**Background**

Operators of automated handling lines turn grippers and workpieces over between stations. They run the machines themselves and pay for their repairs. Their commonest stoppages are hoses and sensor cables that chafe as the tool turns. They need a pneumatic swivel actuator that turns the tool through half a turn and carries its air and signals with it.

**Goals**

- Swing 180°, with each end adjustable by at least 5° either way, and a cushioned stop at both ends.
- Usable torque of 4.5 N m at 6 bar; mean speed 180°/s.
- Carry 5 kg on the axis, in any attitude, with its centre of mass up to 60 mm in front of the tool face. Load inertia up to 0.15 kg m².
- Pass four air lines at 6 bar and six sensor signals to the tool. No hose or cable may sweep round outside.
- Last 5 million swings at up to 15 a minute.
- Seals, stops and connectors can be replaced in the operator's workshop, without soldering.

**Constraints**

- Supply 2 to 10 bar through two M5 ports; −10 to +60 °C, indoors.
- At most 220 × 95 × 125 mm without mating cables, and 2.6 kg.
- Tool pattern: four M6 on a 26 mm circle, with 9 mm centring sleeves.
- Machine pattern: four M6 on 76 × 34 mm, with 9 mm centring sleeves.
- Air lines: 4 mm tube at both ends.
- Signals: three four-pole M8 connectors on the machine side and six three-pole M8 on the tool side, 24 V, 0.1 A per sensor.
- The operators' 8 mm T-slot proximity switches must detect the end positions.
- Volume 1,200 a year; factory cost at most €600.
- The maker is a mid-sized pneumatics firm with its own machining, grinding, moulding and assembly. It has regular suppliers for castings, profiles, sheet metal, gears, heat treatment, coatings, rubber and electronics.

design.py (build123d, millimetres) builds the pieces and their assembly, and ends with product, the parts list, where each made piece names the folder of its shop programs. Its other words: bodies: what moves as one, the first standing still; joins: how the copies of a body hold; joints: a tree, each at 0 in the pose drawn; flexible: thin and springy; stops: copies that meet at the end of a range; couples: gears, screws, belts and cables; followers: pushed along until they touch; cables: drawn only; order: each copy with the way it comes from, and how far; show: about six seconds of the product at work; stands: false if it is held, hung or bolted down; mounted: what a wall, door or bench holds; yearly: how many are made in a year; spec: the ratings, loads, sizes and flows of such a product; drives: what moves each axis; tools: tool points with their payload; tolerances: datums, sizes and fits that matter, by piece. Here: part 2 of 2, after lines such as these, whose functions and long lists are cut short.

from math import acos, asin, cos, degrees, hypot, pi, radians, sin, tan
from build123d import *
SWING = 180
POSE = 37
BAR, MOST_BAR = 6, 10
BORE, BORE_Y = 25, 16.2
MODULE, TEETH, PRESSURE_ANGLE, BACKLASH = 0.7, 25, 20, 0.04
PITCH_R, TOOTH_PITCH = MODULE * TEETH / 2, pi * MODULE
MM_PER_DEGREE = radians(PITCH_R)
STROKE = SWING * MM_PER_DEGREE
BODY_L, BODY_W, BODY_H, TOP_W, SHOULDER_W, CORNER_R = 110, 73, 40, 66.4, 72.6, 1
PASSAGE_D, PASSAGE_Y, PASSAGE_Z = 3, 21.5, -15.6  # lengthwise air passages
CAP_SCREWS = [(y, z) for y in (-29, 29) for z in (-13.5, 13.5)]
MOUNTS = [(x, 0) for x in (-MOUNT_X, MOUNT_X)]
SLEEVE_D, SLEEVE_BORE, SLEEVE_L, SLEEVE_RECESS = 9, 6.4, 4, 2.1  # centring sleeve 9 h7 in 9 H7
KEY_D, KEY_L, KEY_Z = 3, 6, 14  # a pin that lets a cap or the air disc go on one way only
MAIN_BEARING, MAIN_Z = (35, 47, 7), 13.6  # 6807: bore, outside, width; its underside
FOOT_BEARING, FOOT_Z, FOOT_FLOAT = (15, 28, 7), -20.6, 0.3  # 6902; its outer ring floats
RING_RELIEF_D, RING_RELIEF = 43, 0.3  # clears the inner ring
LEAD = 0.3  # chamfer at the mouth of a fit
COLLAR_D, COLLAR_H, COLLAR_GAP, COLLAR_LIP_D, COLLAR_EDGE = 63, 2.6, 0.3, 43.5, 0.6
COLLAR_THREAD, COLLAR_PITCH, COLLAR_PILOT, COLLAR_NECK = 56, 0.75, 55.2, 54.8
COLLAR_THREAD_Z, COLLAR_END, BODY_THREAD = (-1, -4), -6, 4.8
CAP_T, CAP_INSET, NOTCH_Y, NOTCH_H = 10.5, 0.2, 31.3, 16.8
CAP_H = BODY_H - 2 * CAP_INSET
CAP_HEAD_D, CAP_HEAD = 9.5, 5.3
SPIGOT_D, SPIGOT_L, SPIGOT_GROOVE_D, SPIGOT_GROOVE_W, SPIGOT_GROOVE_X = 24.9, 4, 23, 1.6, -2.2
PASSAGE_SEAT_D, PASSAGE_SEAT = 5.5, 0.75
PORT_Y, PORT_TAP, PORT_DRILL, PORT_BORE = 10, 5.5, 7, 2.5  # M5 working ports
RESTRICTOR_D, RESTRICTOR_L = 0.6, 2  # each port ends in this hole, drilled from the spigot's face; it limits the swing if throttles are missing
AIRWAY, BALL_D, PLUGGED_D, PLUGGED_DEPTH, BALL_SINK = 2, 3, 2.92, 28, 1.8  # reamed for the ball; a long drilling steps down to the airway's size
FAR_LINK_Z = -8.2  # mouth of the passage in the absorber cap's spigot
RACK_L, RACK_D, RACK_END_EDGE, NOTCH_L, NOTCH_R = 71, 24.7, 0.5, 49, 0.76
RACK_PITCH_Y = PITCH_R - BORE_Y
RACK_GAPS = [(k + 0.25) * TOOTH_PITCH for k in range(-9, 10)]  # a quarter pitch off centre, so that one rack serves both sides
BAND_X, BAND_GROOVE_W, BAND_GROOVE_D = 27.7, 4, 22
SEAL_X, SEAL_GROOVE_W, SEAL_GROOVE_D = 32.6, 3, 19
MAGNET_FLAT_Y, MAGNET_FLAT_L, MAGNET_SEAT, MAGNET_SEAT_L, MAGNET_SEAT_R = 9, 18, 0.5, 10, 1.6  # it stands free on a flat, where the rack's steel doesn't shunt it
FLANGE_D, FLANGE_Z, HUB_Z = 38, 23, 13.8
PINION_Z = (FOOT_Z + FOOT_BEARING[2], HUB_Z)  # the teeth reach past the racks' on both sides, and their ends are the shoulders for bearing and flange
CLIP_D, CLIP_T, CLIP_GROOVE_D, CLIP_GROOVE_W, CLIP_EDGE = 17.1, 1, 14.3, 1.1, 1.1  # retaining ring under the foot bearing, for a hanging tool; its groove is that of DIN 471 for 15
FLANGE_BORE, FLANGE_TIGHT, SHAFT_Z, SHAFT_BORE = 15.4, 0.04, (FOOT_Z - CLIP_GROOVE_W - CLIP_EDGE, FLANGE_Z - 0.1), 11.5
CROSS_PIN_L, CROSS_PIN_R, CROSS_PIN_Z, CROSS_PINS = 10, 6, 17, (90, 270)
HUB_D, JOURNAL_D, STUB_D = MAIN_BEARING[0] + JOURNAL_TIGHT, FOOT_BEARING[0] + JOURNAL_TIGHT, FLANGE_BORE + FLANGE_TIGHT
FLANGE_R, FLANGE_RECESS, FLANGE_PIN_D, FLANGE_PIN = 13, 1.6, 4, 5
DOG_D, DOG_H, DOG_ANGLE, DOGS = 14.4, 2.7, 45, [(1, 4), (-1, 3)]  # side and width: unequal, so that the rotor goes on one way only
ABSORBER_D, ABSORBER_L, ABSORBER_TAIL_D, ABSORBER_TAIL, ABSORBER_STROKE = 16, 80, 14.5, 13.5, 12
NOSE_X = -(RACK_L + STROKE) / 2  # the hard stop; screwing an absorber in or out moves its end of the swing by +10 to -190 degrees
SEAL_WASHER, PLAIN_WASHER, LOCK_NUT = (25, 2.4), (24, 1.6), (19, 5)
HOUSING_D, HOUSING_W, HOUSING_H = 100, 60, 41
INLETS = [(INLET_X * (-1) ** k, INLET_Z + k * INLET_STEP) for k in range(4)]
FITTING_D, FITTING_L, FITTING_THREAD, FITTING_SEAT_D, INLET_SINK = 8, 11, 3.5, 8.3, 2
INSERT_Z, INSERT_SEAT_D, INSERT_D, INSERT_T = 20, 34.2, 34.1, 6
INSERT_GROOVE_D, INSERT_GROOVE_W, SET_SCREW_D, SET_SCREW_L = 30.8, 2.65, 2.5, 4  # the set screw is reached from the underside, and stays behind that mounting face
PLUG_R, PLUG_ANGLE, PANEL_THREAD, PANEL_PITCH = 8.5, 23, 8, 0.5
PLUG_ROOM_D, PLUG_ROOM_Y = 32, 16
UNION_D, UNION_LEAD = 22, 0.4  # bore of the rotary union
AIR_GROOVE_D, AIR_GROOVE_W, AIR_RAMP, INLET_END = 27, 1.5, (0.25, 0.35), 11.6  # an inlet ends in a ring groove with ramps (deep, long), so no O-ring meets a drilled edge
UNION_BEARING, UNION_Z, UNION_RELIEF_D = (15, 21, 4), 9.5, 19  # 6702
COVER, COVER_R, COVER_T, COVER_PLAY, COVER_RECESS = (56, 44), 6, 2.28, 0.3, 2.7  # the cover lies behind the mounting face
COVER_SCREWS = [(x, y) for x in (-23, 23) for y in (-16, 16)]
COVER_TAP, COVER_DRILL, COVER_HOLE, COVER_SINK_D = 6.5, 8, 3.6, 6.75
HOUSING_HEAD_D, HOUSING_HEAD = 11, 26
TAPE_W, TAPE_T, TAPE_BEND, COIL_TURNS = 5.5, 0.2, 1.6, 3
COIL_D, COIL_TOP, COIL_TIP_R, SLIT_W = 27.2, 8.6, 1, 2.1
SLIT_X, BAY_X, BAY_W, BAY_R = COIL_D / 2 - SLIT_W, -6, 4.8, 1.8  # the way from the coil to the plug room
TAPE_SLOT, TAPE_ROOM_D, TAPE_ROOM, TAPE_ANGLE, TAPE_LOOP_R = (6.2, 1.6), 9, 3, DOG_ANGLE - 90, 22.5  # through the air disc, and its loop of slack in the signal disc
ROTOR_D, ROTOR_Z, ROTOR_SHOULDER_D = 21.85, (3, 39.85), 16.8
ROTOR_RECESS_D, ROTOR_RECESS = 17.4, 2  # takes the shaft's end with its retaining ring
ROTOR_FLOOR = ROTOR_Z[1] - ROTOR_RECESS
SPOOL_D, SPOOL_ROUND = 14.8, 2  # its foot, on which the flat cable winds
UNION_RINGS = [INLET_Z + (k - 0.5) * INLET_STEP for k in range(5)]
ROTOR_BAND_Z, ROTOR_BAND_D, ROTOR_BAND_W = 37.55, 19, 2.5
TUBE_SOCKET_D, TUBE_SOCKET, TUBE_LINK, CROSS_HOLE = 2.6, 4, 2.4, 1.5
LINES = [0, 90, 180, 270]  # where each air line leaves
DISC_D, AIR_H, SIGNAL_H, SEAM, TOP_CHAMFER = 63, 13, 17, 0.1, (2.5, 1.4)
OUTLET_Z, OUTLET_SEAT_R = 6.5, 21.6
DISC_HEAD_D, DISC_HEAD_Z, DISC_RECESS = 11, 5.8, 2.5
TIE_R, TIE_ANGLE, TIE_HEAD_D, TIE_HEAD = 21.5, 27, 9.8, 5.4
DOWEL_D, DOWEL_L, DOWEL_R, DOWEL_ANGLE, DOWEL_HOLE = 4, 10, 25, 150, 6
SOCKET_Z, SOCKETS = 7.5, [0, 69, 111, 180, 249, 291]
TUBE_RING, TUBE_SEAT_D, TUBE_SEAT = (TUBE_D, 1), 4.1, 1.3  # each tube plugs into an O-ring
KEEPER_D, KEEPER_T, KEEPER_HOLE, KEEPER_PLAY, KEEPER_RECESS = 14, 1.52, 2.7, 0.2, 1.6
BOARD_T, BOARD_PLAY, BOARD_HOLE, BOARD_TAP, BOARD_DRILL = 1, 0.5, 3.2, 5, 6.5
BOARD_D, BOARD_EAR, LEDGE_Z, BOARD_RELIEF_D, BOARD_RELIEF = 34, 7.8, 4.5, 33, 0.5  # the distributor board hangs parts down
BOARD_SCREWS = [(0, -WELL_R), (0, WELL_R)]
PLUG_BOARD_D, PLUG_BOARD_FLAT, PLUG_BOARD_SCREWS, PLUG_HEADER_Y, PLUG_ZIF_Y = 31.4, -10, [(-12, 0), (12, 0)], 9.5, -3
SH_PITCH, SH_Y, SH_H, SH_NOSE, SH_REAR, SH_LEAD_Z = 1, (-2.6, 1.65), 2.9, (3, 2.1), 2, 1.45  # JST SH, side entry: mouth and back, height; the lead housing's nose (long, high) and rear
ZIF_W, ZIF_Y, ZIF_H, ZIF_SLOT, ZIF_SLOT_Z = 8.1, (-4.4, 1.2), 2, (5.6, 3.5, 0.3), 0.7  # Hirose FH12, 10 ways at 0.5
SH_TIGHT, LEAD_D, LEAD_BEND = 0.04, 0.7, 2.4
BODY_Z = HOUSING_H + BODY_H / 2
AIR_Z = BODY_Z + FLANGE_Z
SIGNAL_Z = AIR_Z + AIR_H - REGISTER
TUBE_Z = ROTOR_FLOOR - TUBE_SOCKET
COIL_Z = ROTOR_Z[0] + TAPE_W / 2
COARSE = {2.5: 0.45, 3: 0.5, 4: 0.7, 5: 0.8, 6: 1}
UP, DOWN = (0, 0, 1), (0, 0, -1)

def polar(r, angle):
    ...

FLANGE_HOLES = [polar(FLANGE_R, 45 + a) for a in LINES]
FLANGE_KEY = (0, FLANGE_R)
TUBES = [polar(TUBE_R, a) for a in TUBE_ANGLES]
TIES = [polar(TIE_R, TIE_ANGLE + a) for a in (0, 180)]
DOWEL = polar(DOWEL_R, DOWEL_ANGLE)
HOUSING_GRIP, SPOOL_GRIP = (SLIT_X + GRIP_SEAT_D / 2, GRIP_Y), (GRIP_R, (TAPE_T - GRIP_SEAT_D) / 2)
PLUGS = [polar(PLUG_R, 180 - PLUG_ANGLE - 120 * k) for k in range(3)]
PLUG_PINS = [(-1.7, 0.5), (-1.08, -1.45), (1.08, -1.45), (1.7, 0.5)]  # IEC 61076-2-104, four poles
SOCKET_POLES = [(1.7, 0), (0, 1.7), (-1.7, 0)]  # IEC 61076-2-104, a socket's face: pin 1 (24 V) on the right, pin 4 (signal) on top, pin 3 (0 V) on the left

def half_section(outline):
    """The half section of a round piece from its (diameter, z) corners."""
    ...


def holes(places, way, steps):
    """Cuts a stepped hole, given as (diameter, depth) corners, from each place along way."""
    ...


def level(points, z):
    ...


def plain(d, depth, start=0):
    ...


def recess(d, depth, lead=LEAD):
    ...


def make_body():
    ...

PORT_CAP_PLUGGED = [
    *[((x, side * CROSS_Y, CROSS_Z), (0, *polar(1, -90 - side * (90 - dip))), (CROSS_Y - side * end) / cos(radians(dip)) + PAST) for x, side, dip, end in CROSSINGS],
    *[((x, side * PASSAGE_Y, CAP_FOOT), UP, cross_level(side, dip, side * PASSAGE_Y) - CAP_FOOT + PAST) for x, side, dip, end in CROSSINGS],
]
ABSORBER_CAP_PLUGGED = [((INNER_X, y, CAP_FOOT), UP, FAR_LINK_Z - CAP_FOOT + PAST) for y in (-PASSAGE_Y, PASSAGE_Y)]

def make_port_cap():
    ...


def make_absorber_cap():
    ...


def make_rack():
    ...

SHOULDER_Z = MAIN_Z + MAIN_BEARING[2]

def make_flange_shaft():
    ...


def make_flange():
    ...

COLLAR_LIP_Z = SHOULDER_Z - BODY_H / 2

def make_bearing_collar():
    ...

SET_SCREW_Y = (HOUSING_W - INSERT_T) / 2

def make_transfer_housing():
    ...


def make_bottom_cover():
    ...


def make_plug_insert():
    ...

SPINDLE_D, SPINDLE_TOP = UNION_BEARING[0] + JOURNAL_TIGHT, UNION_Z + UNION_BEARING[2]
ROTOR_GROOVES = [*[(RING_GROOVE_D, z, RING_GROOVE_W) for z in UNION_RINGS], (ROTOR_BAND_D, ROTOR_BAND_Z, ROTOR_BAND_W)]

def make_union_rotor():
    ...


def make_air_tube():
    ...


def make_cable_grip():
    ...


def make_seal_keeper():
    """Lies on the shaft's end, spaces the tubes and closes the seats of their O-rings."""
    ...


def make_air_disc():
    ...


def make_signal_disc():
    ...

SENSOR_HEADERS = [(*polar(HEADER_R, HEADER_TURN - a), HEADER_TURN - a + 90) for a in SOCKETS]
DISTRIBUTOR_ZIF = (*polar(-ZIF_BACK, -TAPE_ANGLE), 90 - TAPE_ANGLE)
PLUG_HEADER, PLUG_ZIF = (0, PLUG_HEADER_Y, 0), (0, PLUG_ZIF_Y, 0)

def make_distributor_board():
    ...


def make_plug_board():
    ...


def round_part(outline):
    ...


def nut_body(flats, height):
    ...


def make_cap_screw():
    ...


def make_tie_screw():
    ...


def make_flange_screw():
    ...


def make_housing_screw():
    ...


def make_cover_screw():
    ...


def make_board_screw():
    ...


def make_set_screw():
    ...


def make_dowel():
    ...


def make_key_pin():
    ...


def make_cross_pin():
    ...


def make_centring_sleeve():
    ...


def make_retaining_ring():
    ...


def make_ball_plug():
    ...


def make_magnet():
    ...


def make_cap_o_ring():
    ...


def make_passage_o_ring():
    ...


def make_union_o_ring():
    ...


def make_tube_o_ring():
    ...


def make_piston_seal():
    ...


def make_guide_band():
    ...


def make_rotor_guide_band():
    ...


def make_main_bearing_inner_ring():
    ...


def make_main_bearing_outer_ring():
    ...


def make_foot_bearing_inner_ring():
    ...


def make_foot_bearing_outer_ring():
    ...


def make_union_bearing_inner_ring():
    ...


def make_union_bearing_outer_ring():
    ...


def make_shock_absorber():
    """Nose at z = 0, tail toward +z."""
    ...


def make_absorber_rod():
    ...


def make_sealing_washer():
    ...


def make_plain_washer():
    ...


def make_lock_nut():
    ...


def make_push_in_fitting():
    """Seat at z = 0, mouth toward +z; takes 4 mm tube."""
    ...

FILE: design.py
def make_release_ring():
    with BuildPart() as release:
        with BuildSketch(Plane.XY.offset(FITTING_L + 1.2)):
            Ellipse(4.8, 4.3)
        extrude(amount=1.8)
        chamfer(release.edges().sort_by(Axis.Z)[-1], 0.35)
        revolve(half_section([(0, FITTING_L - 3), (5.6, FITTING_L - 3), (6.2, FITTING_L - 2.2), (5.6, FITTING_L - 2.2), (5.6, FITTING_L + 1.2), (0, FITTING_L + 1.2)]), Axis.Z)
        holes([(0, 0, FITTING_L + 3)], DOWN, recess(4.1, 6))
    return release.part


SHELL_FLATS, SHELL_HEX, CONTACT_BODY_D = 10, 2.2, 5.4
SOCKET_THREAD, SOCKET_L, SOCKET_TAIL = 5.5, 8.7, 6.5
PLUG_L, PLUG_TAIL = 12, INSERT_T


def make_socket_shell():
    """M8 x 1 socket to IEC 61076-2-104; the panel at z = 0."""
    with BuildPart() as shell:
        add(nut_body(SHELL_FLATS, SHELL_HEX))
        revolve(half_section([(0, -SOCKET_THREAD), (PANEL_THREAD - 0.6, -SOCKET_THREAD), (PANEL_THREAD, 0.3 - SOCKET_THREAD), (PANEL_THREAD, 1), (9.5, 1), (9.5, SOCKET_L - 0.3), (8.9, SOCKET_L), (0, SOCKET_L)]), Axis.Z)
        holes([(0, 0, SOCKET_L)], DOWN, [*recess(7.4, SOCKET_L - 3, 0.3), *plain(CONTACT_BODY_D, SOCKET_L + SOCKET_THREAD, SOCKET_L - 3)])
    return shell.part


def make_socket_contact_body():
    with BuildPart() as contacts:
        revolve(half_section([(0, -SOCKET_THREAD), (CONTACT_BODY_D, -SOCKET_THREAD), (CONTACT_BODY_D, 3), (7.4, 3), (7.4, 4), (CONTACT_BODY_D, 4), (CONTACT_BODY_D, SOCKET_L - 0.6), (0, SOCKET_L - 0.6)]), Axis.Z)
        holes(level(SOCKET_POLES, SOCKET_L - 0.6), DOWN, plain(1.1, 6))
        with BuildSketch(Plane.XY.offset(-SOCKET_TAIL)):
            with Locations(SOCKET_POLES):
                Circle(0.6)
        extrude(amount=SOCKET_TAIL - SOCKET_THREAD)
    return contacts.part


def make_plug_shell():
    """M8 x 1 plug to IEC 61076-2-104; the panel at z = 0."""
    with BuildPart() as shell:
        add(nut_body(SHELL_FLATS, SHELL_HEX))
        revolve(half_section([(0, -INSERT_T), (PANEL_THREAD - 0.6, -INSERT_T), (PANEL_THREAD, 0.3 - INSERT_T), (PANEL_THREAD, 3.4), (6.8, 3.4), (6.8, 4.2), (8, 4.8), (8, 8.6), (6.5, 9.3), (6.5, PLUG_L), (0, PLUG_L)]), Axis.Z)
        holes([(0, 0, PLUG_L)], DOWN, plain(CONTACT_BODY_D, PLUG_L + INSERT_T))
    return shell.part


def make_plug_contact_body():
    with BuildPart() as contacts:
        revolve(half_section([(0, -INSERT_T), (CONTACT_BODY_D, -INSERT_T), (CONTACT_BODY_D, PLUG_L - 0.3), (CONTACT_BODY_D - 0.4, PLUG_L - 0.3), (CONTACT_BODY_D - 0.4, 5.5), (0, 5.5)]), Axis.Z)
        holes(level(PLUG_PINS, 5.5), DOWN, plain(1, 5.5 + INSERT_T))
    return contacts.part


def make_plug_pin():
    return round_part([(0, -PLUG_TAIL), (1, -PLUG_TAIL), (1, PLUG_L - 1.1), (0.5, PLUG_L - 0.8), (0, PLUG_L - 0.8)])


ON_MOUTH = (Align.CENTER, Align.MIN, Align.CENTER)


def connector(width, ends, height, slot, slot_z):
    """A connector that lies on its board, with its mouth toward -y."""
    with BuildPart() as housing:
        with Locations((0, ends[0], height / 2)):
            Box(width, ends[1] - ends[0], height, align=ON_MOUTH)
        with Locations((0, ends[0], slot_z)):
            Box(*slot, align=ON_MOUTH, mode=Mode.SUBTRACT)
    return housing.part


def header(ways):
    return connector((ways + 2) * SH_PITCH, SH_Y, SH_H, ((ways + 1) * SH_PITCH, *SH_NOSE), SH_LEAD_Z)


def lead_housing(ways):
    """Plugged into its header."""
    width, rear = (ways + 1) * SH_PITCH, SH_Y[0] - SH_REAR
    with BuildPart() as housing:
        with Locations((0, SH_Y[0], SH_LEAD_Z)):
            Box(width + SH_TIGHT, *SH_NOSE, align=ON_MOUTH)
        with Locations((0, rear, SH_LEAD_Z)):
            Box(width, SH_REAR, SH_H - 0.2, align=ON_MOUTH)
        holes([((k - (ways - 1) / 2) * SH_PITCH, rear, SH_LEAD_Z) for k in range(ways)], (0, 1, 0), plain(LEAD_D + 0.1, SH_REAR))
    return housing.part


def make_socket_header():
    return header(3)


def make_plug_header():
    return header(12)


def make_socket_lead_housing():
    return lead_housing(3)


def make_plug_lead_housing():
    return lead_housing(12)


def make_flat_cable_connector():
    return connector(ZIF_W, ZIF_Y, ZIF_H, ZIF_SLOT, ZIF_SLOT_Z)


# ================================================================ places
def facing(origin, way, x_dir=None):
    return Plane(origin, x_dir=x_dir, z_dir=way).location


def on_board(board, x, y, turn):
    return board * Location((x, y, BOARD_T), turn)


TURN = Rot(0, 0, POSE)
RACK_SHIFT = POSE * MM_PER_DEGREE
AT_BODY, AT_AIR, AT_SIGNAL = Pos(0, 0, BODY_Z), Pos(0, 0, AIR_Z) * TURN, Pos(0, 0, SIGNAL_Z) * TURN
AT_CAPS = [Pos(BODY_L / 2, 0, BODY_Z), Pos(-BODY_L / 2, 0, BODY_Z) * Rot(0, 0, 180)]
AT_RACKS = [Pos(RACK_SHIFT, -BORE_Y, BODY_Z) * Rot(180, 0, 0), Pos(-RACK_SHIFT, BORE_Y, BODY_Z)]
ROD_OUT = [min(ABSORBER_STROKE, STROKE / 2 + shift) for shift in (RACK_SHIFT, -RACK_SHIFT)]
AT_ABSORBERS = [facing((NOSE_X, y, BODY_Z), (-1, 0, 0)) for y in (-BORE_Y, BORE_Y)]
AT_WASHERS = [facing((-BODY_L / 2 - CAP_T, y, BODY_Z), (-1, 0, 0), (0, 0, 1)) for y in (-BORE_Y, BORE_Y)]
AT_INSERT = facing((0, HOUSING_W / 2, INSERT_Z), (0, 1, 0), (-1, 0, 0))
AT_PLUGS = [AT_INSERT * Pos(x, y) for x, y in PLUGS]
AT_SOCKETS = [AT_SIGNAL * facing((*polar(DISC_D / 2, a), SOCKET_Z), (*polar(1, a), 0), (*polar(1, a + 90), 0)) for a in SOCKETS]
AT_INLETS = [facing((x, INLET_SINK - HOUSING_W / 2, z), (0, -1, 0), (1, 0, 0)) for x, z in INLETS]
AT_OUTLETS = [AT_AIR * facing((*polar(OUTLET_SEAT_R, a), OUTLET_Z), (*polar(1, a), 0), UP) for a in LINES]
AT_BALLS = [cap * Pos(Vector(mouth) + Vector(way) * BALL_SINK) for cap, plugged in zip(AT_CAPS, (PORT_CAP_PLUGGED, ABSORBER_CAP_PLUGGED)) for mouth, way, depth in plugged]
ALONG_X, FLIP = Rot(0, 90, 0), Rot(180, 0, 0)
AT_SPOOL, AT_BOARD, AT_PLUG_BOARD = TURN * Rot(0, 0, DOG_ANGLE), AT_SIGNAL * Pos(0, 0, LEDGE_Z) * FLIP, AT_INSERT * Pos(0, 0, PLUG_ROOM_Y - HOUSING_W / 2)
AT_HEADERS, AT_PLUG_HEADER = [on_board(AT_BOARD, *place) for place in SENSOR_HEADERS], on_board(AT_PLUG_BOARD, *PLUG_HEADER)
AT_ZIFS = [on_board(AT_PLUG_BOARD, *PLUG_ZIF), on_board(AT_BOARD, *DISTRIBUTOR_ZIF)]
AT_CROSS_PINS = [AT_BODY * TURN * facing((*polar(CROSS_PIN_R, a), CROSS_PIN_Z), (*polar(1, a), 0)) for a in CROSS_PINS]

if __name__ == "__main__":
    rack, seal, band, magnet = make_rack(), make_piston_seal(), make_guide_band(), make_magnet()
    cap_screw_m5, cap_ring, passage_ring, union_ring, ball = make_cap_screw(), make_cap_o_ring(), make_passage_o_ring(), make_union_o_ring(), make_ball_plug()
    absorber, rod, sealing_washer, plain_washer, lock_nut = make_shock_absorber(), make_absorber_rod(), make_sealing_washer(), make_plain_washer(), make_lock_nut()
    fitting, release_ring, tube, grip, sleeve = make_push_in_fitting(), make_release_ring(), make_air_tube(), make_cable_grip(), make_centring_sleeve()
    socket_shell, socket_body, plug_shell, plug_body, plug_pin = make_socket_shell(), make_socket_contact_body(), make_plug_shell(), make_plug_contact_body(), make_plug_pin()
    key_pin, cross_pin, tube_ring, board_screw = make_key_pin(), make_cross_pin(), make_tube_o_ring(), make_board_screw()
    socket_header, socket_leads, zif = make_socket_header(), make_socket_lead_housing(), make_flat_cable_connector()
    assembly = Compound(children=[
        AT_BODY * make_body(),  # Body-1
        AT_CAPS[0] * make_port_cap(),  # Port cap-1
        AT_CAPS[1] * make_absorber_cap(),  # Absorber cap-1
        *[cap * Pos(CAP_T - CAP_HEAD, y, z) * ALONG_X * cap_screw_m5 for cap in AT_CAPS for y, z in CAP_SCREWS],  # Cap screw
        *[cap * Pos(SPIGOT_GROOVE_X, y, 0) * ALONG_X * cap_ring for cap in AT_CAPS for y in (-BORE_Y, BORE_Y)],  # Cap O-ring
        *[cap * Pos(PASSAGE_SEAT / 2, y, PASSAGE_Z) * ALONG_X * passage_ring for cap in AT_CAPS for y in (-PASSAGE_Y, PASSAGE_Y)],  # Passage O-ring
        *[place * ball for place in AT_BALLS],  # Ball plug
        *[cap * Pos(-KEY_L / 2, 0, KEY_Z) * ALONG_X * key_pin for cap in AT_CAPS],  # Key pin
        *[place * rack for place in AT_RACKS],  # Piston rack
        *[place * Pos(x, 0, 0) * ALONG_X * seal for place in AT_RACKS for x in (-SEAL_X, SEAL_X)],  # Piston seal
        *[place * Pos(x, 0, 0) * ALONG_X * band for place in AT_RACKS for x in (-BAND_X, BAND_X)],  # Guide band
        *[place * Pos(0, MAGNET_FLAT_Y - MAGNET_SEAT, 0) * magnet for place in AT_RACKS],  # Magnet
        AT_BODY * TURN * make_flange_shaft(),  # Flange shaft-1
        AT_BODY * TURN * make_flange(),  # Flange-1
        *[place * cross_pin for place in AT_CROSS_PINS],  # Cross pin
        AT_BODY * Pos(0, 0, MAIN_Z) * make_main_bearing_inner_ring(),  # Main bearing inner ring-1
        AT_BODY * Pos(0, 0, MAIN_Z) * make_main_bearing_outer_ring(),  # Main bearing outer ring-1
        AT_BODY * Pos(0, 0, FOOT_Z) * make_foot_bearing_inner_ring(),  # Foot bearing inner ring-1
        AT_BODY * Pos(0, 0, FOOT_Z) * make_foot_bearing_outer_ring(),  # Foot bearing outer ring-1
        AT_BODY * TURN * Pos(0, 0, FOOT_Z - CLIP_T) * make_retaining_ring(),  # Retaining ring-1
        AT_BODY * Pos(0, 0, BODY_H / 2) * make_bearing_collar(),  # Bearing collar-1
        *[place * absorber for place in AT_ABSORBERS],  # Shock absorber
        *[place * Pos(0, 0, -out) * rod for place, out in zip(AT_ABSORBERS, ROD_OUT)],  # Absorber rod
        *[place * sealing_washer for place in AT_WASHERS],  # Sealing washer
        *[place * Pos(0, 0, SEAL_WASHER[1]) * plain_washer for place in AT_WASHERS],  # Plain washer
        *[place * Pos(0, 0, SEAL_WASHER[1] + PLAIN_WASHER[1]) * lock_nut for place in AT_WASHERS],  # Lock nut
        Location() * make_transfer_housing(),  # Transfer housing-1
        *[Pos(x, y, HOUSING_HEAD) * FLIP * make_housing_screw() for x, y in MOUNTS],  # Housing screw
        *[Pos(x, y, HOUSING_H - SLEEVE_RECESS) * sleeve for x, y in MOUNTS],  # Centring sleeve
        *[AT_AIR * Pos(x, y, -FLANGE_RECESS) * sleeve for x, y in FLANGE_HOLES[::2]],  # Centring sleeve
        Pos(0, 0, COVER_RECESS - COVER_T) * make_bottom_cover(),  # Bottom cover-1
        *[Pos(x, y, COVER_RECESS - COVER_T + (COVER_SINK_D - 6.72) / 2) * FLIP * make_cover_screw() for x, y in COVER_SCREWS],  # Cover screw
        AT_INSERT * make_plug_insert(),  # Plug insert-1
        Pos(0, SET_SCREW_Y, INSERT_Z - INSERT_GROOVE_D / 2 - SET_SCREW_L) * FLIP * make_set_screw(),  # Set screw-1
        *[place * plug_shell for place in AT_PLUGS],  # M8 plug
        *[place * plug_body for place in AT_PLUGS],  # Plug contact body
        *[place * Pos(x, y) * plug_pin for place in AT_PLUGS for x, y in PLUG_PINS],  # Plug pin
        *[place * fitting for place in AT_INLETS + AT_OUTLETS],  # Push-in fitting
        *[place * release_ring for place in AT_INLETS + AT_OUTLETS],  # Release ring
        TURN * make_union_rotor(),  # Union rotor-1
        *[Pos(0, 0, z) * union_ring for z in UNION_RINGS],  # Union O-ring
        Pos(0, 0, ROTOR_BAND_Z) * make_rotor_guide_band(),  # Rotor guide band-1
        Pos(0, 0, UNION_Z) * make_union_bearing_inner_ring(),  # Union bearing inner ring-1
        Pos(0, 0, UNION_Z) * make_union_bearing_outer_ring(),  # Union bearing outer ring-1
        *[TURN * Pos(x, y, TUBE_Z) * tube for x, y in TUBES],  # Air tube
        *[AT_AIR * Pos(x, y, KEEPER_RECESS + TUBE_SEAT - TUBE_RING[1] / 2) * tube_ring for x, y in TUBES],  # Tube O-ring
        AT_BODY * TURN * Pos(0, 0, SHAFT_Z[1]) * make_seal_keeper(),  # Seal keeper-1
        Pos(*HOUSING_GRIP, COIL_TOP - TAPE_W) * grip,  # Cable grip-1
        AT_SPOOL * Pos(*SPOOL_GRIP, COIL_TOP - TAPE_W) * grip,  # Cable grip-2
        AT_PLUG_BOARD * make_plug_board(),  # Plug board-1
        AT_PLUG_HEADER * make_plug_header(),  # Plug header-1
        AT_PLUG_HEADER * make_plug_lead_housing(),  # Plug lead housing-1
        *[place * zif for place in AT_ZIFS],  # Flat cable connector
        AT_AIR * Pos(*FLANGE_KEY, -KEY_L / 2) * key_pin,  # Key pin-3
        AT_AIR * make_air_disc(),  # Air disc-1
        *[AT_AIR * Pos(x, y, DISC_HEAD_Z) * make_flange_screw() for x, y in FLANGE_HOLES],  # Flange screw
        AT_SIGNAL * Pos(*DOWEL, -DOWEL_L / 2) * make_dowel(),  # Dowel-1
        AT_SIGNAL * make_signal_disc(),  # Signal disc-1
        *[AT_SIGNAL * Pos(x, y, SIGNAL_H - TIE_HEAD) * make_tie_screw() for x, y in TIES],  # Tie screw
        AT_BOARD * make_distributor_board(),  # Distributor board-1
        *[place * Pos(x, y, BOARD_T) * board_screw for place, screws in ((AT_BOARD, BOARD_SCREWS), (AT_PLUG_BOARD, PLUG_BOARD_SCREWS)) for x, y in screws],  # Board screw
        *[place * socket_header for place in AT_HEADERS],  # Socket header
        *[place * socket_leads for place in AT_HEADERS],  # Socket lead housing
        *[place * socket_shell for place in AT_SOCKETS],  # M8 socket
        *[place * socket_body for place in AT_SOCKETS],  # Socket contact body
    ])


# ================================================================ product
def copies(name, first, last=None):
    return [f"{name}-{k}" for k in range(first, (last or first) + 1)]


def listed(vector):
    return [round(v, 3) for v in vector]


def point(place, x=0, y=0, z=0):
    return listed((place * Pos(x, y, z)).position)


def heading(place, x=0, y=0, z=1):
    return listed(((place * Pos(x, y, z)).position - place.position).normalized())


def thread(male, d, pitch, start, end):
    return {"male": male, "d": d, "pitch": pitch, "from": list(start), "to": list(end)}


def anodised(folder, material="aluminium 6061-T6", **more):
    return {"folder": folder, "material": material, "finish": "anodised aluminium", **more}


def along(body, place, points):
    """A cable's way from (point, direction) pairs in a place's own coordinates."""
    return [[body, point(place, *at), heading(place, *way)] for at, way in points]


def flat_cable():
    """From the plug board, folded into the slit, round the coil, in through the spool, folded up the shaft, and by a loop to the distributor board."""
    bend, back, ahead, front = TAPE_BEND, (-1, 0, 0), (1, 0, 0), (0, -1, 0)
    x, y, z = SLIT_X + TAPE_T / 2, PLUG_ROOM_Y + BOARD_T + ZIF_SLOT_Z, COIL_Z
    to_coil = [((0, y, z + bend), DOWN), ((bend, y, z), ahead), ((x - bend, y, z), ahead), ((x, y - bend, z), front), ((x, 0, z), front)]
    centre = SPOOL_D / 2 - SPOOL_ROUND
    leave = degrees(asin((SPOOL_ROUND + TAPE_T / 2) / centre))
    sweep, steps = 360 * COIL_TURNS - POSE - DOG_ANGLE - leave, 4 * COIL_TURNS
    coil = [((*polar(x + ((SPOOL_D + TAPE_T) / 2 - x) * k / steps, -sweep * k / steps), z), (*polar(1, -sweep * k / steps - 90), 0)) for k in range(1, steps + 1)]
    spool = [((polar(centre, leave)[0], 0, z), back), ((bend, 0, z), back), ((0, 0, z + bend), UP), ((0, 0, SIGNAL_Z - TAPE_ROOM), UP)]
    low, high = 1.5 * TAPE_T, LEDGE_Z - BOARD_T - ZIF_SLOT_Z
    loop = [((TAPE_ROOM + low, 0, low), ahead), ((TAPE_LOOP_R, 0, low), ahead), ((TAPE_LOOP_R + (high - low) / 2, 0, (low + high) / 2), UP), ((TAPE_LOOP_R, 0, high), back)]
    end = (0, ZIF_Y[0] + ZIF_SLOT[1] - 0.1, ZIF_SLOT_Z)
    return {"d": TAPE_T, "finish": "white plastic", "through": [
        *along("frame", AT_ZIFS[0], [(end, front)]), *along("frame", Location(), to_coil + coil[:steps // 2]), *along("flange", Location(), coil[steps // 2:]),
        *along("flange", AT_SPOOL, spool), *along("flange", AT_SIGNAL * Rot(0, 0, TAPE_ANGLE), loop), *along("flange", AT_ZIFS[1], [(end, (0, 1, 0))])]}


def into_housing(way):
    return (way * SH_PITCH, SH_Y[0] - SH_REAR, SH_LEAD_Z), (0, 1, 0)


def plug_leads(k):
    """A plug's four flying leads, by a loop of slack in front of the board and up into the lead housing."""
    (x, y), way, bend = PLUGS[k], (-4, 4, 0)[k], LEAD_BEND
    z, side, low = -PLUG_TAIL - bend, (1 if x > 0 else -1), PLUG_ZIF_Y
    loop = [((x, y - bend, z), (0, -1, 0))]
    if y > 0:
        loop += [((x + side * bend, y - 3 * bend, z), (0, -1, 0)), ((x + side * bend, low - bend, z), (0, -1, 0)), ((way, low - bend, z), (0, 1, 0))]
    else:
        loop += [((x - 2 * bend, y - bend, z), (0, 1, 0))]
    return {"d": LEAD_D, "finish": "dark grey plastic", "through": along("frame", AT_INSERT, [((x, y, -PLUG_TAIL), DOWN), *loop, ((way, low, z), (0, 1, 0))]) + along("frame", AT_PLUG_HEADER, [into_housing(way)])}


def socket_lead(k, pole, colour):
    """One flying lead from a socket down to its way in the lead housing."""
    return {"d": LEAD_D, "finish": f"{colour} plastic", "through": along("flange", AT_SOCKETS[k], [((*SOCKET_POLES[pole], -SOCKET_TAIL), DOWN)]) + along("flange", AT_HEADERS[k], [into_housing(pole - 1)])}


def on_rack(k):
    return [f"Piston rack-{k}", f"Magnet-{k}", *copies("Piston seal", 2 * k - 1, 2 * k), *copies("Guide band", 2 * k - 1, 2 * k)]


def rack_steps(k):
    place = AT_RACKS[k - 1]
    return [{"put": [f"Piston rack-{k}"]}, {"put": [f"Magnet-{k}"], "from": heading(place, 0, 1, 0), "travel": 10},
            *[{"put": [f"{name}-{2 * k - 1 + end}"], "from": [2 * end - 1, 0, 0], "travel": 15} for name in ("Guide band", "Piston seal") for end in (0, 1)]]


def cap_steps(name, k, plugged, first_ball):
    inward = heading(AT_CAPS[k], -1, 0, 0)
    return [{"put": [f"{name}-1"]},
            *[{"put": [f"Ball plug-{first_ball + n}"], "from": heading(AT_CAPS[k], *(-v for v in way)), "travel": 12} for n, (mouth, way, depth) in enumerate(plugged)],
            {"put": [f"Key pin-{k + 1}"], "from": inward, "travel": 8}, {"put": copies("Cap O-ring", 2 * k + 1, 2 * k + 2), "from": inward, "travel": 8}, {"put": copies("Passage O-ring", 2 * k + 1, 2 * k + 2), "from": inward, "travel": 8}]


def fitting_step(k):
    return {"put": [f"Push-in fitting-{k}", f"Release ring-{k}"], "from": heading((AT_INLETS + AT_OUTLETS)[k - 1]), "travel": 20}


def put(names, way, travel):
    return {"put": names, "from": list(way), "travel": travel}


PISTON_N_PER_BAR = pi * BORE**2 / 4 / 10
TORQUE_PER_BAR = 2 * PISTON_N_PER_BAR * PITCH_R / 1000
SWIVEL_RANGE = [-SWING / 2 - POSE, SWING / 2 - POSE]
ABSORBER, FITTING = f"hydraulic shock absorber M16 x 1, sealed for a pressure chamber to {MOST_BAR} bar, stroke 12, 20 J a stroke, spring return 25 N", "push-in fitting M5 for 4 mm tube, hexagon socket"
GENERAL = "ISO 2768-mK"
PLUG, SOCKET = "M8 panel plug with flying leads, 4 poles, 30 V 3 A", "M8 panel socket with flying leads, 3 poles, 30 V 3 A"
BEARING, SMALL_BEARING = "sealed ball bearing 6807-2RS 35 x 47 x 7", "sealed ball bearing 6702-2RS 15 x 21 x 4"

product = {
    "name": "Pneumatic swivel drive with air and signal through-feed",
    "yearly": 1200,
    "pieces": {
        "Body": anodised("body", "aluminium 6063-T6", threads=[thread(False, COLLAR_THREAD, COLLAR_PITCH, (0, 0, BODY_H / 2), (0, 0, BODY_H / 2 - BODY_THREAD))]),
        "Port cap": anodised("port_cap"),
        "Absorber cap": anodised("absorber_cap", threads=[thread(False, ABSORBER_D, 1, (CAP_T, y, 0), (-SPIGOT_L, y, 0)) for y in (-BORE_Y, BORE_Y)]),
        "Piston rack": {"folder": "piston_rack", "material": "stainless steel 420", "finish": "stainless steel"},
        "Flange shaft": {"folder": "flange_shaft", "material": "alloy steel 42CrMo4", "finish": "blackened steel"},
        "Flange": {"folder": "flange", "material": "alloy steel 42CrMo4", "finish": "blackened steel"},
        "Bearing collar": {"folder": "bearing_collar", "material": "stainless steel 303", "finish": "stainless steel", "threads": [thread(True, COLLAR_THREAD, COLLAR_PITCH, *[(0, 0, z) for z in COLLAR_THREAD_Z])]},
        "Transfer housing": anodised("transfer_housing"),
        "Bottom cover": anodised("bottom_cover", "aluminium 5052-H32"),
        "Plug insert": anodised("plug_insert"),
        "Union rotor": {"folder": "union_rotor", "material": "brass C360", "finish": "brass"},
        "Air tube": {"folder": "air_tube", "material": "brass C260", "finish": "brass"},
        "Seal keeper": {"folder": "seal_keeper", "material": "aluminium 5052-H32", "finish": "aluminium"},
        "Cable grip": {"folder": "cable_grip", "material": "rubber NBR", "finish": "black rubber"},
        "Air disc": anodised("air_disc"),
        "Signal disc": anodised("signal_disc"),
        "Distributor board": {"folder": "distributor_board", "material": "FR4", "finish": "green plastic"},
        "Plug board": {"folder": "plug_board", "material": "FR4", "finish": "green plastic"},
        "Cap screw": {"bought": "ISO4762 M5x16", "finish": "zinc steel"},
        "Tie screw": {"bought": "ISO4762 M5x20", "finish": "zinc steel"},
        "Flange screw": {"bought": "ISO4762 M6x14", "finish": "zinc steel"},
        "Housing screw": {"bought": "ISO4762 M6x25", "finish": "zinc steel"},
        "Cover screw": {"bought": "ISO10642 M3x8", "finish": "zinc steel"},
        "Board screw": {"bought": "ISO7380 M3x5", "finish": "zinc steel"},
        "Set screw": {"bought": "ISO4026 M2.5x4"},
        "Dowel": {"bought": "ISO2338 4x10"},
        "Key pin": {"bought": "ISO2338 3x6"},
        "Cross pin": {"bought": "ISO2338 3x10"},
        "Centring sleeve": {"bought": "centring sleeve 9 h7 x 4", "material": "stainless steel", "finish": "stainless steel", "grams": 1},
        "Ball plug": {"bought": "BALL 3"},
        "Magnet": {"bought": "neodymium block magnet N42 6 x 3 x 4, poled through the 4", "material": "neodymium", "finish": "nickel", "grams": 0.55},
        "Cap O-ring": {"bought": "ORING 23x1.2", "material": "rubber NBR"},
        "Passage O-ring": {"bought": "ORING 3.5x1", "material": "rubber NBR"},
        "Union O-ring": {"bought": "ORING 19x1.5", "material": "rubber NBR"},
        "Tube O-ring": {"bought": "ORING 2.5x1", "material": "rubber NBR"},
        "Piston seal": {"bought": "double-acting pneumatic piston seal 25 x 19 x 2.5, polyurethane", "material": "TPU", "finish": "#d8b24a plastic", "grams": 0.6},
        "Guide band": {"bought": "slit piston guide band 25 x 22 x 4, filled PTFE", "material": "PTFE", "finish": "dark grey plastic", "grams": 0.9, "flexible": True},
        "Rotor guide band": {"bought": "slit piston guide band 22 x 19 x 2.5, filled PTFE", "material": "PTFE", "finish": "dark grey plastic", "grams": 0.5, "flexible": True},
        "Main bearing inner ring": {"bought": BEARING, "material": "steel", "finish": "steel", "grams": 10},
        "Main bearing outer ring": {"bought": BEARING, "material": "steel", "finish": "blackened steel", "grams": 19},
        "Foot bearing inner ring": {"bought": "BEARING 6902"},
        "Foot bearing outer ring": {"bought": "BEARING 6902"},
        "Retaining ring": {"bought": "spiral retaining ring 15 x 1 for a DIN 471 groove", "material": "spring steel", "finish": "blackened steel", "grams": 0.5, "flexible": True},
        "Union bearing inner ring": {"bought": SMALL_BEARING, "material": "steel", "finish": "steel", "grams": 1.3},
        "Union bearing outer ring": {"bought": SMALL_BEARING, "material": "steel", "finish": "steel", "grams": 2.1},
        "Shock absorber": {"bought": ABSORBER, "material": "steel", "finish": "zinc steel", "grams": 82, "threads": [thread(True, ABSORBER_D, 1, (0, 0, 0), (0, 0, ABSORBER_L - ABSORBER_TAIL))]},
        "Absorber rod": {"bought": ABSORBER, "material": "steel", "finish": "chrome", "grams": 4},
        "Sealing washer": {"bought": "thread sealing washer M16, steel with NBR lip", "material": "steel", "finish": "brass", "grams": 4},
        "Plain washer": {"bought": "washer 16 x 24 x 1.6", "material": "steel", "finish": "zinc steel", "grams": 3},
        "Lock nut": {"bought": "thin lock nut M16 x 1, 19 across flats", "material": "steel", "finish": "zinc steel", "grams": 4.5, "threads": [thread(False, ABSORBER_D, 1, (0, 0, 0), (0, 0, LOCK_NUT[1]))]},
        "Push-in fitting": {"bought": FITTING, "material": "brass", "finish": "nickel", "grams": 3, "threads": [thread(True, 5, COARSE[5], (0, 0, 0), (0, 0, -FITTING_THREAD))]},
        "Release ring": {"bought": FITTING, "material": "acetal (POM)", "finish": "#1a66e0 plastic", "grams": 0.2},
        "M8 plug": {"bought": PLUG, "material": "brass", "finish": "nickel", "grams": 4, "threads": [thread(True, PANEL_THREAD, PANEL_PITCH, (0, 0, 0), (0, 0, -INSERT_T))]},
        "Plug contact body": {"bought": PLUG, "material": "PA6", "finish": "black plastic", "grams": 0.3},
        "Plug pin": {"bought": PLUG, "material": "brass", "finish": "gold", "grams": 0.1},
        "M8 socket": {"bought": SOCKET, "material": "brass", "finish": "nickel", "grams": 3.8, "threads": [thread(True, PANEL_THREAD, PANEL_PITCH, (0, 0, 0), (0, 0, -SOCKET_THREAD))]},
        "Socket contact body": {"bought": SOCKET, "material": "PA6", "finish": "black plastic", "grams": 0.7},

        "Socket header": {"bought": "JST SH header SM03B-SRSS-TB, 3 ways, 50 V 1 A", "material": "PA6", "finish": "#e8dfc8 plastic", "grams": 0.08},
        "Plug header": {"bought": "JST SH header SM12B-SRSS-TB, 12 ways, 50 V 1 A", "material": "PA6", "finish": "#e8dfc8 plastic", "grams": 0.22},
        "Socket lead housing": {"bought": "JST SH crimp housing SHR-03V-S, keyed, 3 ways", "material": "PBT", "finish": "white plastic", "grams": 0.05},
        "Plug lead housing": {"bought": "JST SH crimp housing SHR-12V-S, keyed, 12 ways", "material": "PBT", "finish": "white plastic", "grams": 0.17},
        "Flat cable connector": {"bought": "Hirose FH12-10S-0.5SH flat cable connector, 10 ways, 50 V 0.5 A", "material": "PA6", "finish": "#e8dfc8 plastic", "grams": 0.15},
    },
    "bodies": {
        "frame": ["Body-1"],
        "flange": ["Flange shaft-1", "Flange-1", *copies("Cross pin", 1, 2), "Main bearing inner ring-1", "Foot bearing inner ring-1", "Retaining ring-1", "Air disc-1", "Key pin-3", "Seal keeper-1", "Signal disc-1", "Dowel-1",
                   "Union rotor-1", "Union bearing inner ring-1", "Rotor guide band-1", "Cable grip-2", *copies("Air tube", 1, 4), *copies("Tube O-ring", 1, 4), *copies("Union O-ring", 1, 5),
                   *copies("Centring sleeve", 3, 4), *copies("Flange screw", 1, 4), *copies("Tie screw", 1, 2), *copies("Push-in fitting", 5, 8), *copies("Release ring", 5, 8),
                   "Distributor board-1", "Flat cable connector-2", *copies("Board screw", 1, 2), *[copy for name in ("M8 socket", "Socket contact body", "Socket header", "Socket lead housing") for copy in copies(name, 1, 6)]],
        "front rack": on_rack(1),
        "rear rack": on_rack(2),
        "front absorber rod": ["Absorber rod-1"],
        "rear absorber rod": ["Absorber rod-2"],
    },
    # All screws in metal, the set screw and the bearing collar go in with removable thread locker; they are listed by their threads alone
    "joins": [
        *[[ball, "Port cap-1", "press"] for ball in copies("Ball plug", 1, 4)],
        *[[ball, "Absorber cap-1", "press"] for ball in copies("Ball plug", 5, 6)],
        *[[f"Magnet-{k}", f"Piston rack-{k}", "glue"] for k in (1, 2)],
        *[[tube, "Union rotor-1", "solder"] for tube in copies("Air tube", 1, 4)],  # their upper ends only plug into the air disc, so the dogs carry the drive
        ["Flange-1", "Flange shaft-1", "press"],
        *[[cross, "Flange-1", "press"] for cross in copies("Cross pin", 1, 2)],
        *[[f"Key pin-{k}", f"{name}-1", "press"] for k, name in enumerate(("Port cap", "Absorber cap", "Air disc"), 1)],
        ["Main bearing inner ring-1", "Flange-1", "press"],
        ["Union bearing inner ring-1", "Union rotor-1", "press"],
        ["Foot bearing inner ring-1", "Flange shaft-1", "press"],
        ["Dowel-1", "Air disc-1", "press"],
        *[[f"Socket contact body-{k}", f"M8 socket-{k}", "press"] for k in range(1, 7)],
        *[[f"Plug contact body-{k}", f"M8 plug-{k}", "press"] for k in range(1, 4)],
        *[[f"Plug pin-{k + 1}", f"Plug contact body-{k // 4 + 1}", "press"] for k in range(12)],
        ["Cable grip-1", "Transfer housing-1", "press"],
        ["Cable grip-2", "Union rotor-1", "press"],
        *[[part, "Distributor board-1", "solder"] for part in ("Flat cable connector-2", *copies("Socket header", 1, 6))],
        *[[part, "Plug board-1", "solder"] for part in ("Flat cable connector-1", "Plug header-1")],
        *[[f"Socket lead housing-{k}", f"Socket header-{k}", "press"] for k in range(1, 7)],  # held by the friction of their ribs and contacts
        ["Plug lead housing-1", "Plug header-1", "press"],
    ],
    # The swivel's range is the one that it is delivered with. Screwing an absorber 1.5 out or 29 in moves its end by +10 or -190 degrees, so the swing can be 200 at most;
    # both absorbers stand locked by their nuts, and are listed with the frame
    "joints": [
        {"name": "swivel", "type": "hinge", "on": "frame", "moves": "flange", "at": [0, 0, BODY_Z], "axis": [0, 0, 1], "range": SWIVEL_RANGE},
        {"name": "front piston", "type": "slide", "on": "frame", "moves": "front rack", "at": point(AT_RACKS[0]), "axis": [1, 0, 0], "range": [a * MM_PER_DEGREE for a in SWIVEL_RANGE]},
        {"name": "rear piston", "type": "slide", "on": "frame", "moves": "rear rack", "at": point(AT_RACKS[1]), "axis": [-1, 0, 0], "range": [a * MM_PER_DEGREE for a in SWIVEL_RANGE]},
        *[{"name": f"{side} cushion", "type": "slide", "on": "frame", "moves": f"{side} absorber rod", "at": point(place), "axis": [1, 0, 0], "range": [-out, ABSORBER_STROKE - out]} for side, place, out in zip(("front", "rear"), AT_ABSORBERS, ROD_OUT)],
    ],
    "couples": [{"follows": f"{side} piston", "drive": "swivel", "ratio": MM_PER_DEGREE, "between": [f"Piston rack-{k}", "Flange shaft-1"]} for k, side in ((1, "front"), (2, "rear"))],
    "followers": [{"joint": f"{side} cushion", "between": [f"Absorber rod-{k}", f"Piston rack-{k}"], "toward": 1} for k, side in ((1, "front"), (2, "rear"))],
    "stops": [{"joint": "swivel", "at": end, "between": [f"Piston rack-{k}", f"Shock absorber-{k}"]} for k, end in zip((1, 2), SWIVEL_RANGE)],
    "drives": [{"joint": "swivel", "by": ["Body-1", "Piston rack-1"], "rated": round(BAR * TORQUE_PER_BAR, 2), "peak": round(MOST_BAR * TORQUE_PER_BAR, 2), "speed": 180, "brake": False}],
    "tools": [{"on": "Signal disc-1", "at": [0, 0, SIGNAL_Z + SIGNAL_H], "payload_kg": 5}],
    # Air: 2 to 10 bar from the machine's soft-start valve, 5/2 valve and throttles to the two M5 ports; its stop button vents the supply at the soft-start valve, so that it refills slowly. The drive has no motor, brake or encoder to wire.
    # Sensor rail: 24 V DC, 0.6 A, from the machine's short-circuit-proof input module through plugs 1 to 3. Each plug's leads (AWG 30) carry 24 V, 0 V and two signals to the plug board.
    # One flat cable (10 ways at 0.5, 0.5 A each, high-flex, contacts on opposite sides) takes 24 V and 0 V twice and the six signals to the distributor board.
    # Its coil, 170 long, can wind and unwind through 1.3 turns, of which the swing uses 0.5; nothing is twisted, and above the spool all turns as one.
    # The board gives each of the sockets 1 to 6 the rail (brown, blue) and its own signal (black), for one proximity switch of 0.1 A on the tool.
    "cables": [flat_cable(), *[plug_leads(k) for k in range(3)], *[socket_lead(k, pole, colour) for k in range(6) for pole, colour in enumerate(("brown", "black", "blue"))]],
    # Bores, seals, guide bands and teeth are greased as they go in
    "order": [
        {"put": ["Body-1"]},
        {"group": "front rack", "steps": rack_steps(1)}, put(["@front rack"], (1, 0, 0), 100),
        {"group": "rear rack", "steps": rack_steps(2)}, put(["@rear rack"], (1, 0, 0), 110),
        {"group": "shaft", "steps": [{"put": ["Flange shaft-1"]}, put(["Flange-1"], UP, 15), *[put([f"Cross pin-{k}"], heading(place), 15) for k, place in enumerate(AT_CROSS_PINS, 1)],
                                     put(["Main bearing inner ring-1", "Main bearing outer ring-1"], DOWN, 50)]}, put(["@shaft"], UP, 50),
        put(["Bearing collar-1"], UP, 15),
        put(["Foot bearing inner ring-1", "Foot bearing outer ring-1"], DOWN, 15),
        put(["Retaining ring-1"], DOWN, 10),
        {"group": "port cap", "steps": cap_steps("Port cap", 0, PORT_CAP_PLUGGED, 1)}, put(["@port cap"], (1, 0, 0), 15),
        put(copies("Cap screw", 1, 4), (1, 0, 0), 25),
        {"group": "absorber cap", "steps": cap_steps("Absorber cap", 1, ABSORBER_CAP_PLUGGED, 5)}, put(["@absorber cap"], (-1, 0, 0), 15),
        put(copies("Cap screw", 5, 8), (-1, 0, 0), 25),
        *[put([f"Shock absorber-{k}", f"Absorber rod-{k}"], (-1, 0, 0), 35) for k in (1, 2)],
        *[put(copies(name, 1, 2), (-1, 0, 0), 70) for name in ("Sealing washer", "Plain washer")],
        *[put([nut], (-1, 0, 0), 70) for nut in copies("Lock nut", 1, 2)],
        # The union is built and wired on the bench, and comes off again whole
        {"group": "rotor", "steps": [{"put": ["Union rotor-1"]}, put(copies("Air tube", 1, 4), UP, 10), put(["Rotor guide band-1"], DOWN, 40), *[put([f"Union O-ring-{k}"], DOWN, 40) for k in range(5, 0, -1)],
                                     put(["Union bearing inner ring-1", "Union bearing outer ring-1"], DOWN, 15)]},
        {"group": "plug board", "steps": [{"put": ["Plug board-1"]}, put(["Plug header-1", "Flat cable connector-1"], (0, 1, 0), 5)]},
        {"group": "plug insert", "steps": [{"put": ["Plug insert-1"]}, *[put([f"M8 plug-{k}", f"Plug contact body-{k}", *copies("Plug pin", 4 * k - 3, 4 * k)], (0, 1, 0), 15) for k in (1, 2, 3)]]},
        {"group": "housing", "steps": [
            {"put": ["Transfer housing-1"]}, *[fitting_step(k) for k in range(1, 5)], put(copies("Centring sleeve", 1, 2), UP, 10), put(["@rotor"], UP, 45),
            put(["@plug board"], (0, 1, 0), 20), put(copies("Board screw", 3, 4), (0, 1, 0), 25),
            put(copies("Cable grip", 1, 2), DOWN, 12),  # before them, the flat cable is pushed up the rotor, coiled into the open well and plugged into the board
            {"put": ["Plug lead housing-1"], "path": [[0, 0, -SH_NOSE[0] - 0.2], [0, 20, 0]]}, put(["@plug insert"], (0, 1, 0), 15), put(["Set screw-1"], DOWN, 10),
            put(["Bottom cover-1"], DOWN, 10), put(copies("Cover screw", 1, 4), DOWN, 12)]},
        put(["@housing"], DOWN, 55),  # the flat cable's free end leads the tubes up the shaft, and is drawn through the slots of keeper and air disc
        put(copies("Housing screw", 1, 2), DOWN, 60),
        put(["Seal keeper-1", *copies("Centring sleeve", 3, 4)], UP, 10),
        {"group": "air disc", "steps": [{"put": ["Air disc-1"]}, put(["Dowel-1"], UP, 12), *[fitting_step(k) for k in range(5, 9)], put(["Key pin-3", *copies("Tube O-ring", 1, 4)], DOWN, 10)]},
        put(["@air disc"], UP, 15),
        put(copies("Flange screw", 1, 4), UP, 25),
        {"group": "board", "steps": [{"put": ["Distributor board-1"]}, put(["Flat cable connector-2", *copies("Socket header", 1, 6)], DOWN, 5)]},
        {"group": "signal disc", "steps": [{"put": ["Signal disc-1"]}, *[put([f"M8 socket-{k}", f"Socket contact body-{k}"], heading(place), 12) for k, place in enumerate(AT_SOCKETS, 1)],
                                           put(["@board"], DOWN, 10), put(copies("Board screw", 1, 2), DOWN, 12),
                                           *[{"put": [f"Socket lead housing-{k}"], "path": [listed(Vector(heading(place, 0, -1, 0)) * (SH_NOSE[0] + 0.2)), [0, 0, -10]]} for k, place in enumerate(AT_HEADERS, 1)]]},
        put(["@signal disc"], UP, 15),  # the flat cable is plugged in first; its loop lets the disc stand on edge
        put(copies("Tie screw", 1, 2), UP, 30),
    ],
    "show": [{"move": {"swivel": SWIVEL_RANGE[1]}, "seconds": 0.8}, {"move": {"swivel": SWIVEL_RANGE[0]}, "seconds": 1.8}, {"move": {"swivel": SWIVEL_RANGE[1]}, "seconds": 1.8}, {"move": {"swivel": 0}, "seconds": 0.8}],
    "tolerances": {
        "Body": {"general": GENERAL, "datums": [[0, TOP_W / 3, -BODY_H / 2], [0, FOOT_BEARING[1] / 2, FOOT_Z + 3], [BODY_L / 2, TOP_W / 6, BODY_H / 3]],
                 "features": [*[{"at": [BODY_L / 4, y, 0], "size": "H8", "position": 0.04, "ra": 0.4} for y in (-BORE_Y, BORE_Y)], {"at": [0, FOOT_BEARING[1] / 2, FOOT_Z + 3], "size": "H7", "ra": 1.6},
                              {"at": [0, COLLAR_PILOT / 2, MAIN_Z + 0.8], "size": "H7", "position": 0.03},
                              {"at": [0, (RING_RELIEF_D + MAIN_BEARING[1]) / 4, MAIN_Z], "place": 0.05}, {"at": [BODY_L / 3, TOP_W / 3, BODY_H / 2], "place": 0.05}]},
        "Bearing collar": {"general": GENERAL, "datums": [[0, (COLLAR_LIP_D + MAIN_BEARING[1]) / 4, COLLAR_LIP_Z], [0, MAIN_BEARING[1] / 2, COLLAR_END / 2]],
                           "features": [{"at": [0, MAIN_BEARING[1] / 2, COLLAR_END / 2], "size": "H7"}, {"at": [0, COLLAR_D / 2 - 1, COLLAR_GAP], "place": 0.05}]},
        **{cap: {"general": GENERAL, "datums": [[0, 0, -CAP_H / 3], [-LEAD, BORE_Y, SPIGOT_D / 2]],
                 "features": [{"at": [x, y, SPIGOT_D / 2], "size": "h8", "position": 0.04} for x in (-LEAD, 2 * LEAD - SPIGOT_L) for y in (-BORE_Y, BORE_Y)]
                 + [{"at": [0.5 - SPIGOT_L, y, RESTRICTOR_D / 2], "size": "H8"} for y in (-PORT_Y, PORT_Y)] * (cap == "Port cap")} for cap in ("Port cap", "Absorber cap")},
        "Piston rack": {"general": GENERAL, "datums": [[RACK_L / 2, 0, 0], [BAND_X, BAND_GROOVE_D / 2, 0]],
                        "features": [*[{"at": [x, BAND_GROOVE_D / 2, 0], "size": "h8"} for x in (-BAND_X, BAND_X)], {"at": [RACK_GAPS[9] + TOOTH_PITCH / 2, RACK_PITCH_Y - MODULE, 0], "place": 0.02}]},
        "Flange shaft": {"general": GENERAL, "datums": [[PITCH_R, 0, HUB_Z], [STUB_D / 2, 0, CROSS_PIN_Z]],
                         "features": [{"at": [d / 2, 0, z], "size": "js5"} for d, z in ((STUB_D, CROSS_PIN_Z), (JOURNAL_D, FOOT_Z + 3))]
                         + [{"at": [PITCH_R, 0, PINION_Z[0]], "place": 0.05}, *[{"at": [0, SHAFT_BORE / 2 + 1, z], "place": 0.05} for z in SHAFT_Z]]
                         + [{"at": [CLIP_GROOVE_D / 2, 0, FOOT_Z - CLIP_GROOVE_W / 2], "size": "h11"}, {"at": [(CLIP_GROOVE_D + JOURNAL_D) / 4, 0, FOOT_Z - CLIP_GROOVE_W], "place": 0.05}]},
        "Flange": {"general": GENERAL, "datums": [[FLANGE_D / 2 - 1, 0, FLANGE_Z], [HUB_D / 2, 0, MAIN_Z + 3], [FLANGE_R + FLANGE_PIN_D / 2, 0, FLANGE_Z - 2]],
                   "features": [{"at": [HUB_D / 2, 0, MAIN_Z + 3], "size": "js5"}, {"at": [FLANGE_BORE / 2, 0, CROSS_PIN_Z], "size": "H6", "position": 0.02},
                                {"at": [FLANGE_R, 0, HUB_Z], "place": 0.04}, {"at": [FLANGE_D / 2 - 0.7, 0, SHOULDER_Z], "place": 0.05}]},
        "Transfer housing": {"general": GENERAL, "datums": [[0, -HOUSING_W / 3, HOUSING_H], [0, UNION_D / 2, UNION_RINGS[0]], [HOUSING_D / 4, HOUSING_W / 2, INSERT_Z]],
                             "features": [*[{"at": [0, UNION_D / 2, z], "size": "H7", "ra": 0.4} for z in UNION_RINGS], {"at": [0, UNION_BEARING[1] / 2, UNION_Z + 2], "size": "H7", "position": 0.03},
                                          {"at": [0, (UNION_RELIEF_D + UNION_BEARING[1]) / 4, UNION_Z], "place": 0.05}, *[{"at": [x, y, HOUSING_H - 1], "size": "H7", "position": 0.05} for x, y in MOUNTS],
                                          *[{"at": [0, AIR_GROOVE_D / 2 - 1, z + AIR_GROOVE_W / 2], "place": 0.05} for x, z in INLETS]]},
        "Union rotor": {"general": GENERAL, "datums": [[(SPINDLE_D + ROTOR_SHOULDER_D) / 4, 0, SPINDLE_TOP], [SPINDLE_D / 2, 0, UNION_Z + 2]],
                        "features": [{"at": [SPINDLE_D / 2, 0, UNION_Z + 2], "size": "js6"}, {"at": [ROTOR_D / 2 - 1, 0, ROTOR_Z[1]], "place": 0.05},
                                     {"at": [ROTOR_RECESS_D / 2, 0, ROTOR_FLOOR + 1], "size": "H11"}, {"at": [ROTOR_RECESS_D / 2 - 1, 0, ROTOR_FLOOR], "place": 0.05},
                                     *[{"at": [d / 2, 0, z], "size": "h8", "ra": 0.8} for d, z, width in ROTOR_GROOVES], *[{"at": [d / 2 + 0.5, 0, z - width / 2], "place": 0.05} for d, z, width in ROTOR_GROOVES]]},
        "together": [["Flange", "Flange shaft"]],
    },
    "stands": False,
    "mounted": ["Transfer housing-1"],
    "spec": {
        "grams": 2260,
        "volts": 24,
        "celsius": [-10, 60],
        "mates": [["Port cap-1", "M5"], ["Signal disc-1", f"PCD {2 * FLANGE_R}"]],
        "loads": [{"in": "Body-1", "bar": MOST_BAR}, {"joint": "swivel", "newton_metres": round(MOST_BAR * TORQUE_PER_BAR, 2)}],  # of the body, only the four piston chambers and their passages hold pressure, not the pinion room
        "flows": [{"of": "air", "bar": BAR, "in": point(inlet, z=FITTING_L - 4), "out": point(outlet, z=FITTING_L - 4), "bore": CROSS_HOLE - 0.1} for inlet, outlet in zip(AT_INLETS, AT_OUTLETS)]
        + [{"of": "air", "bar": BAR, "in": point(AT_CAPS[0], -SPIGOT_L - 2, y * PORT_Y), "out": point(AT_CAPS[1], -SPIGOT_L - 0.5, y * PASSAGE_Y, FAR_LINK_Z), "bore": AIRWAY - 0.2} for y in (-1, 1)],  # from the near chamber, behind the port's restrictor
    },
}
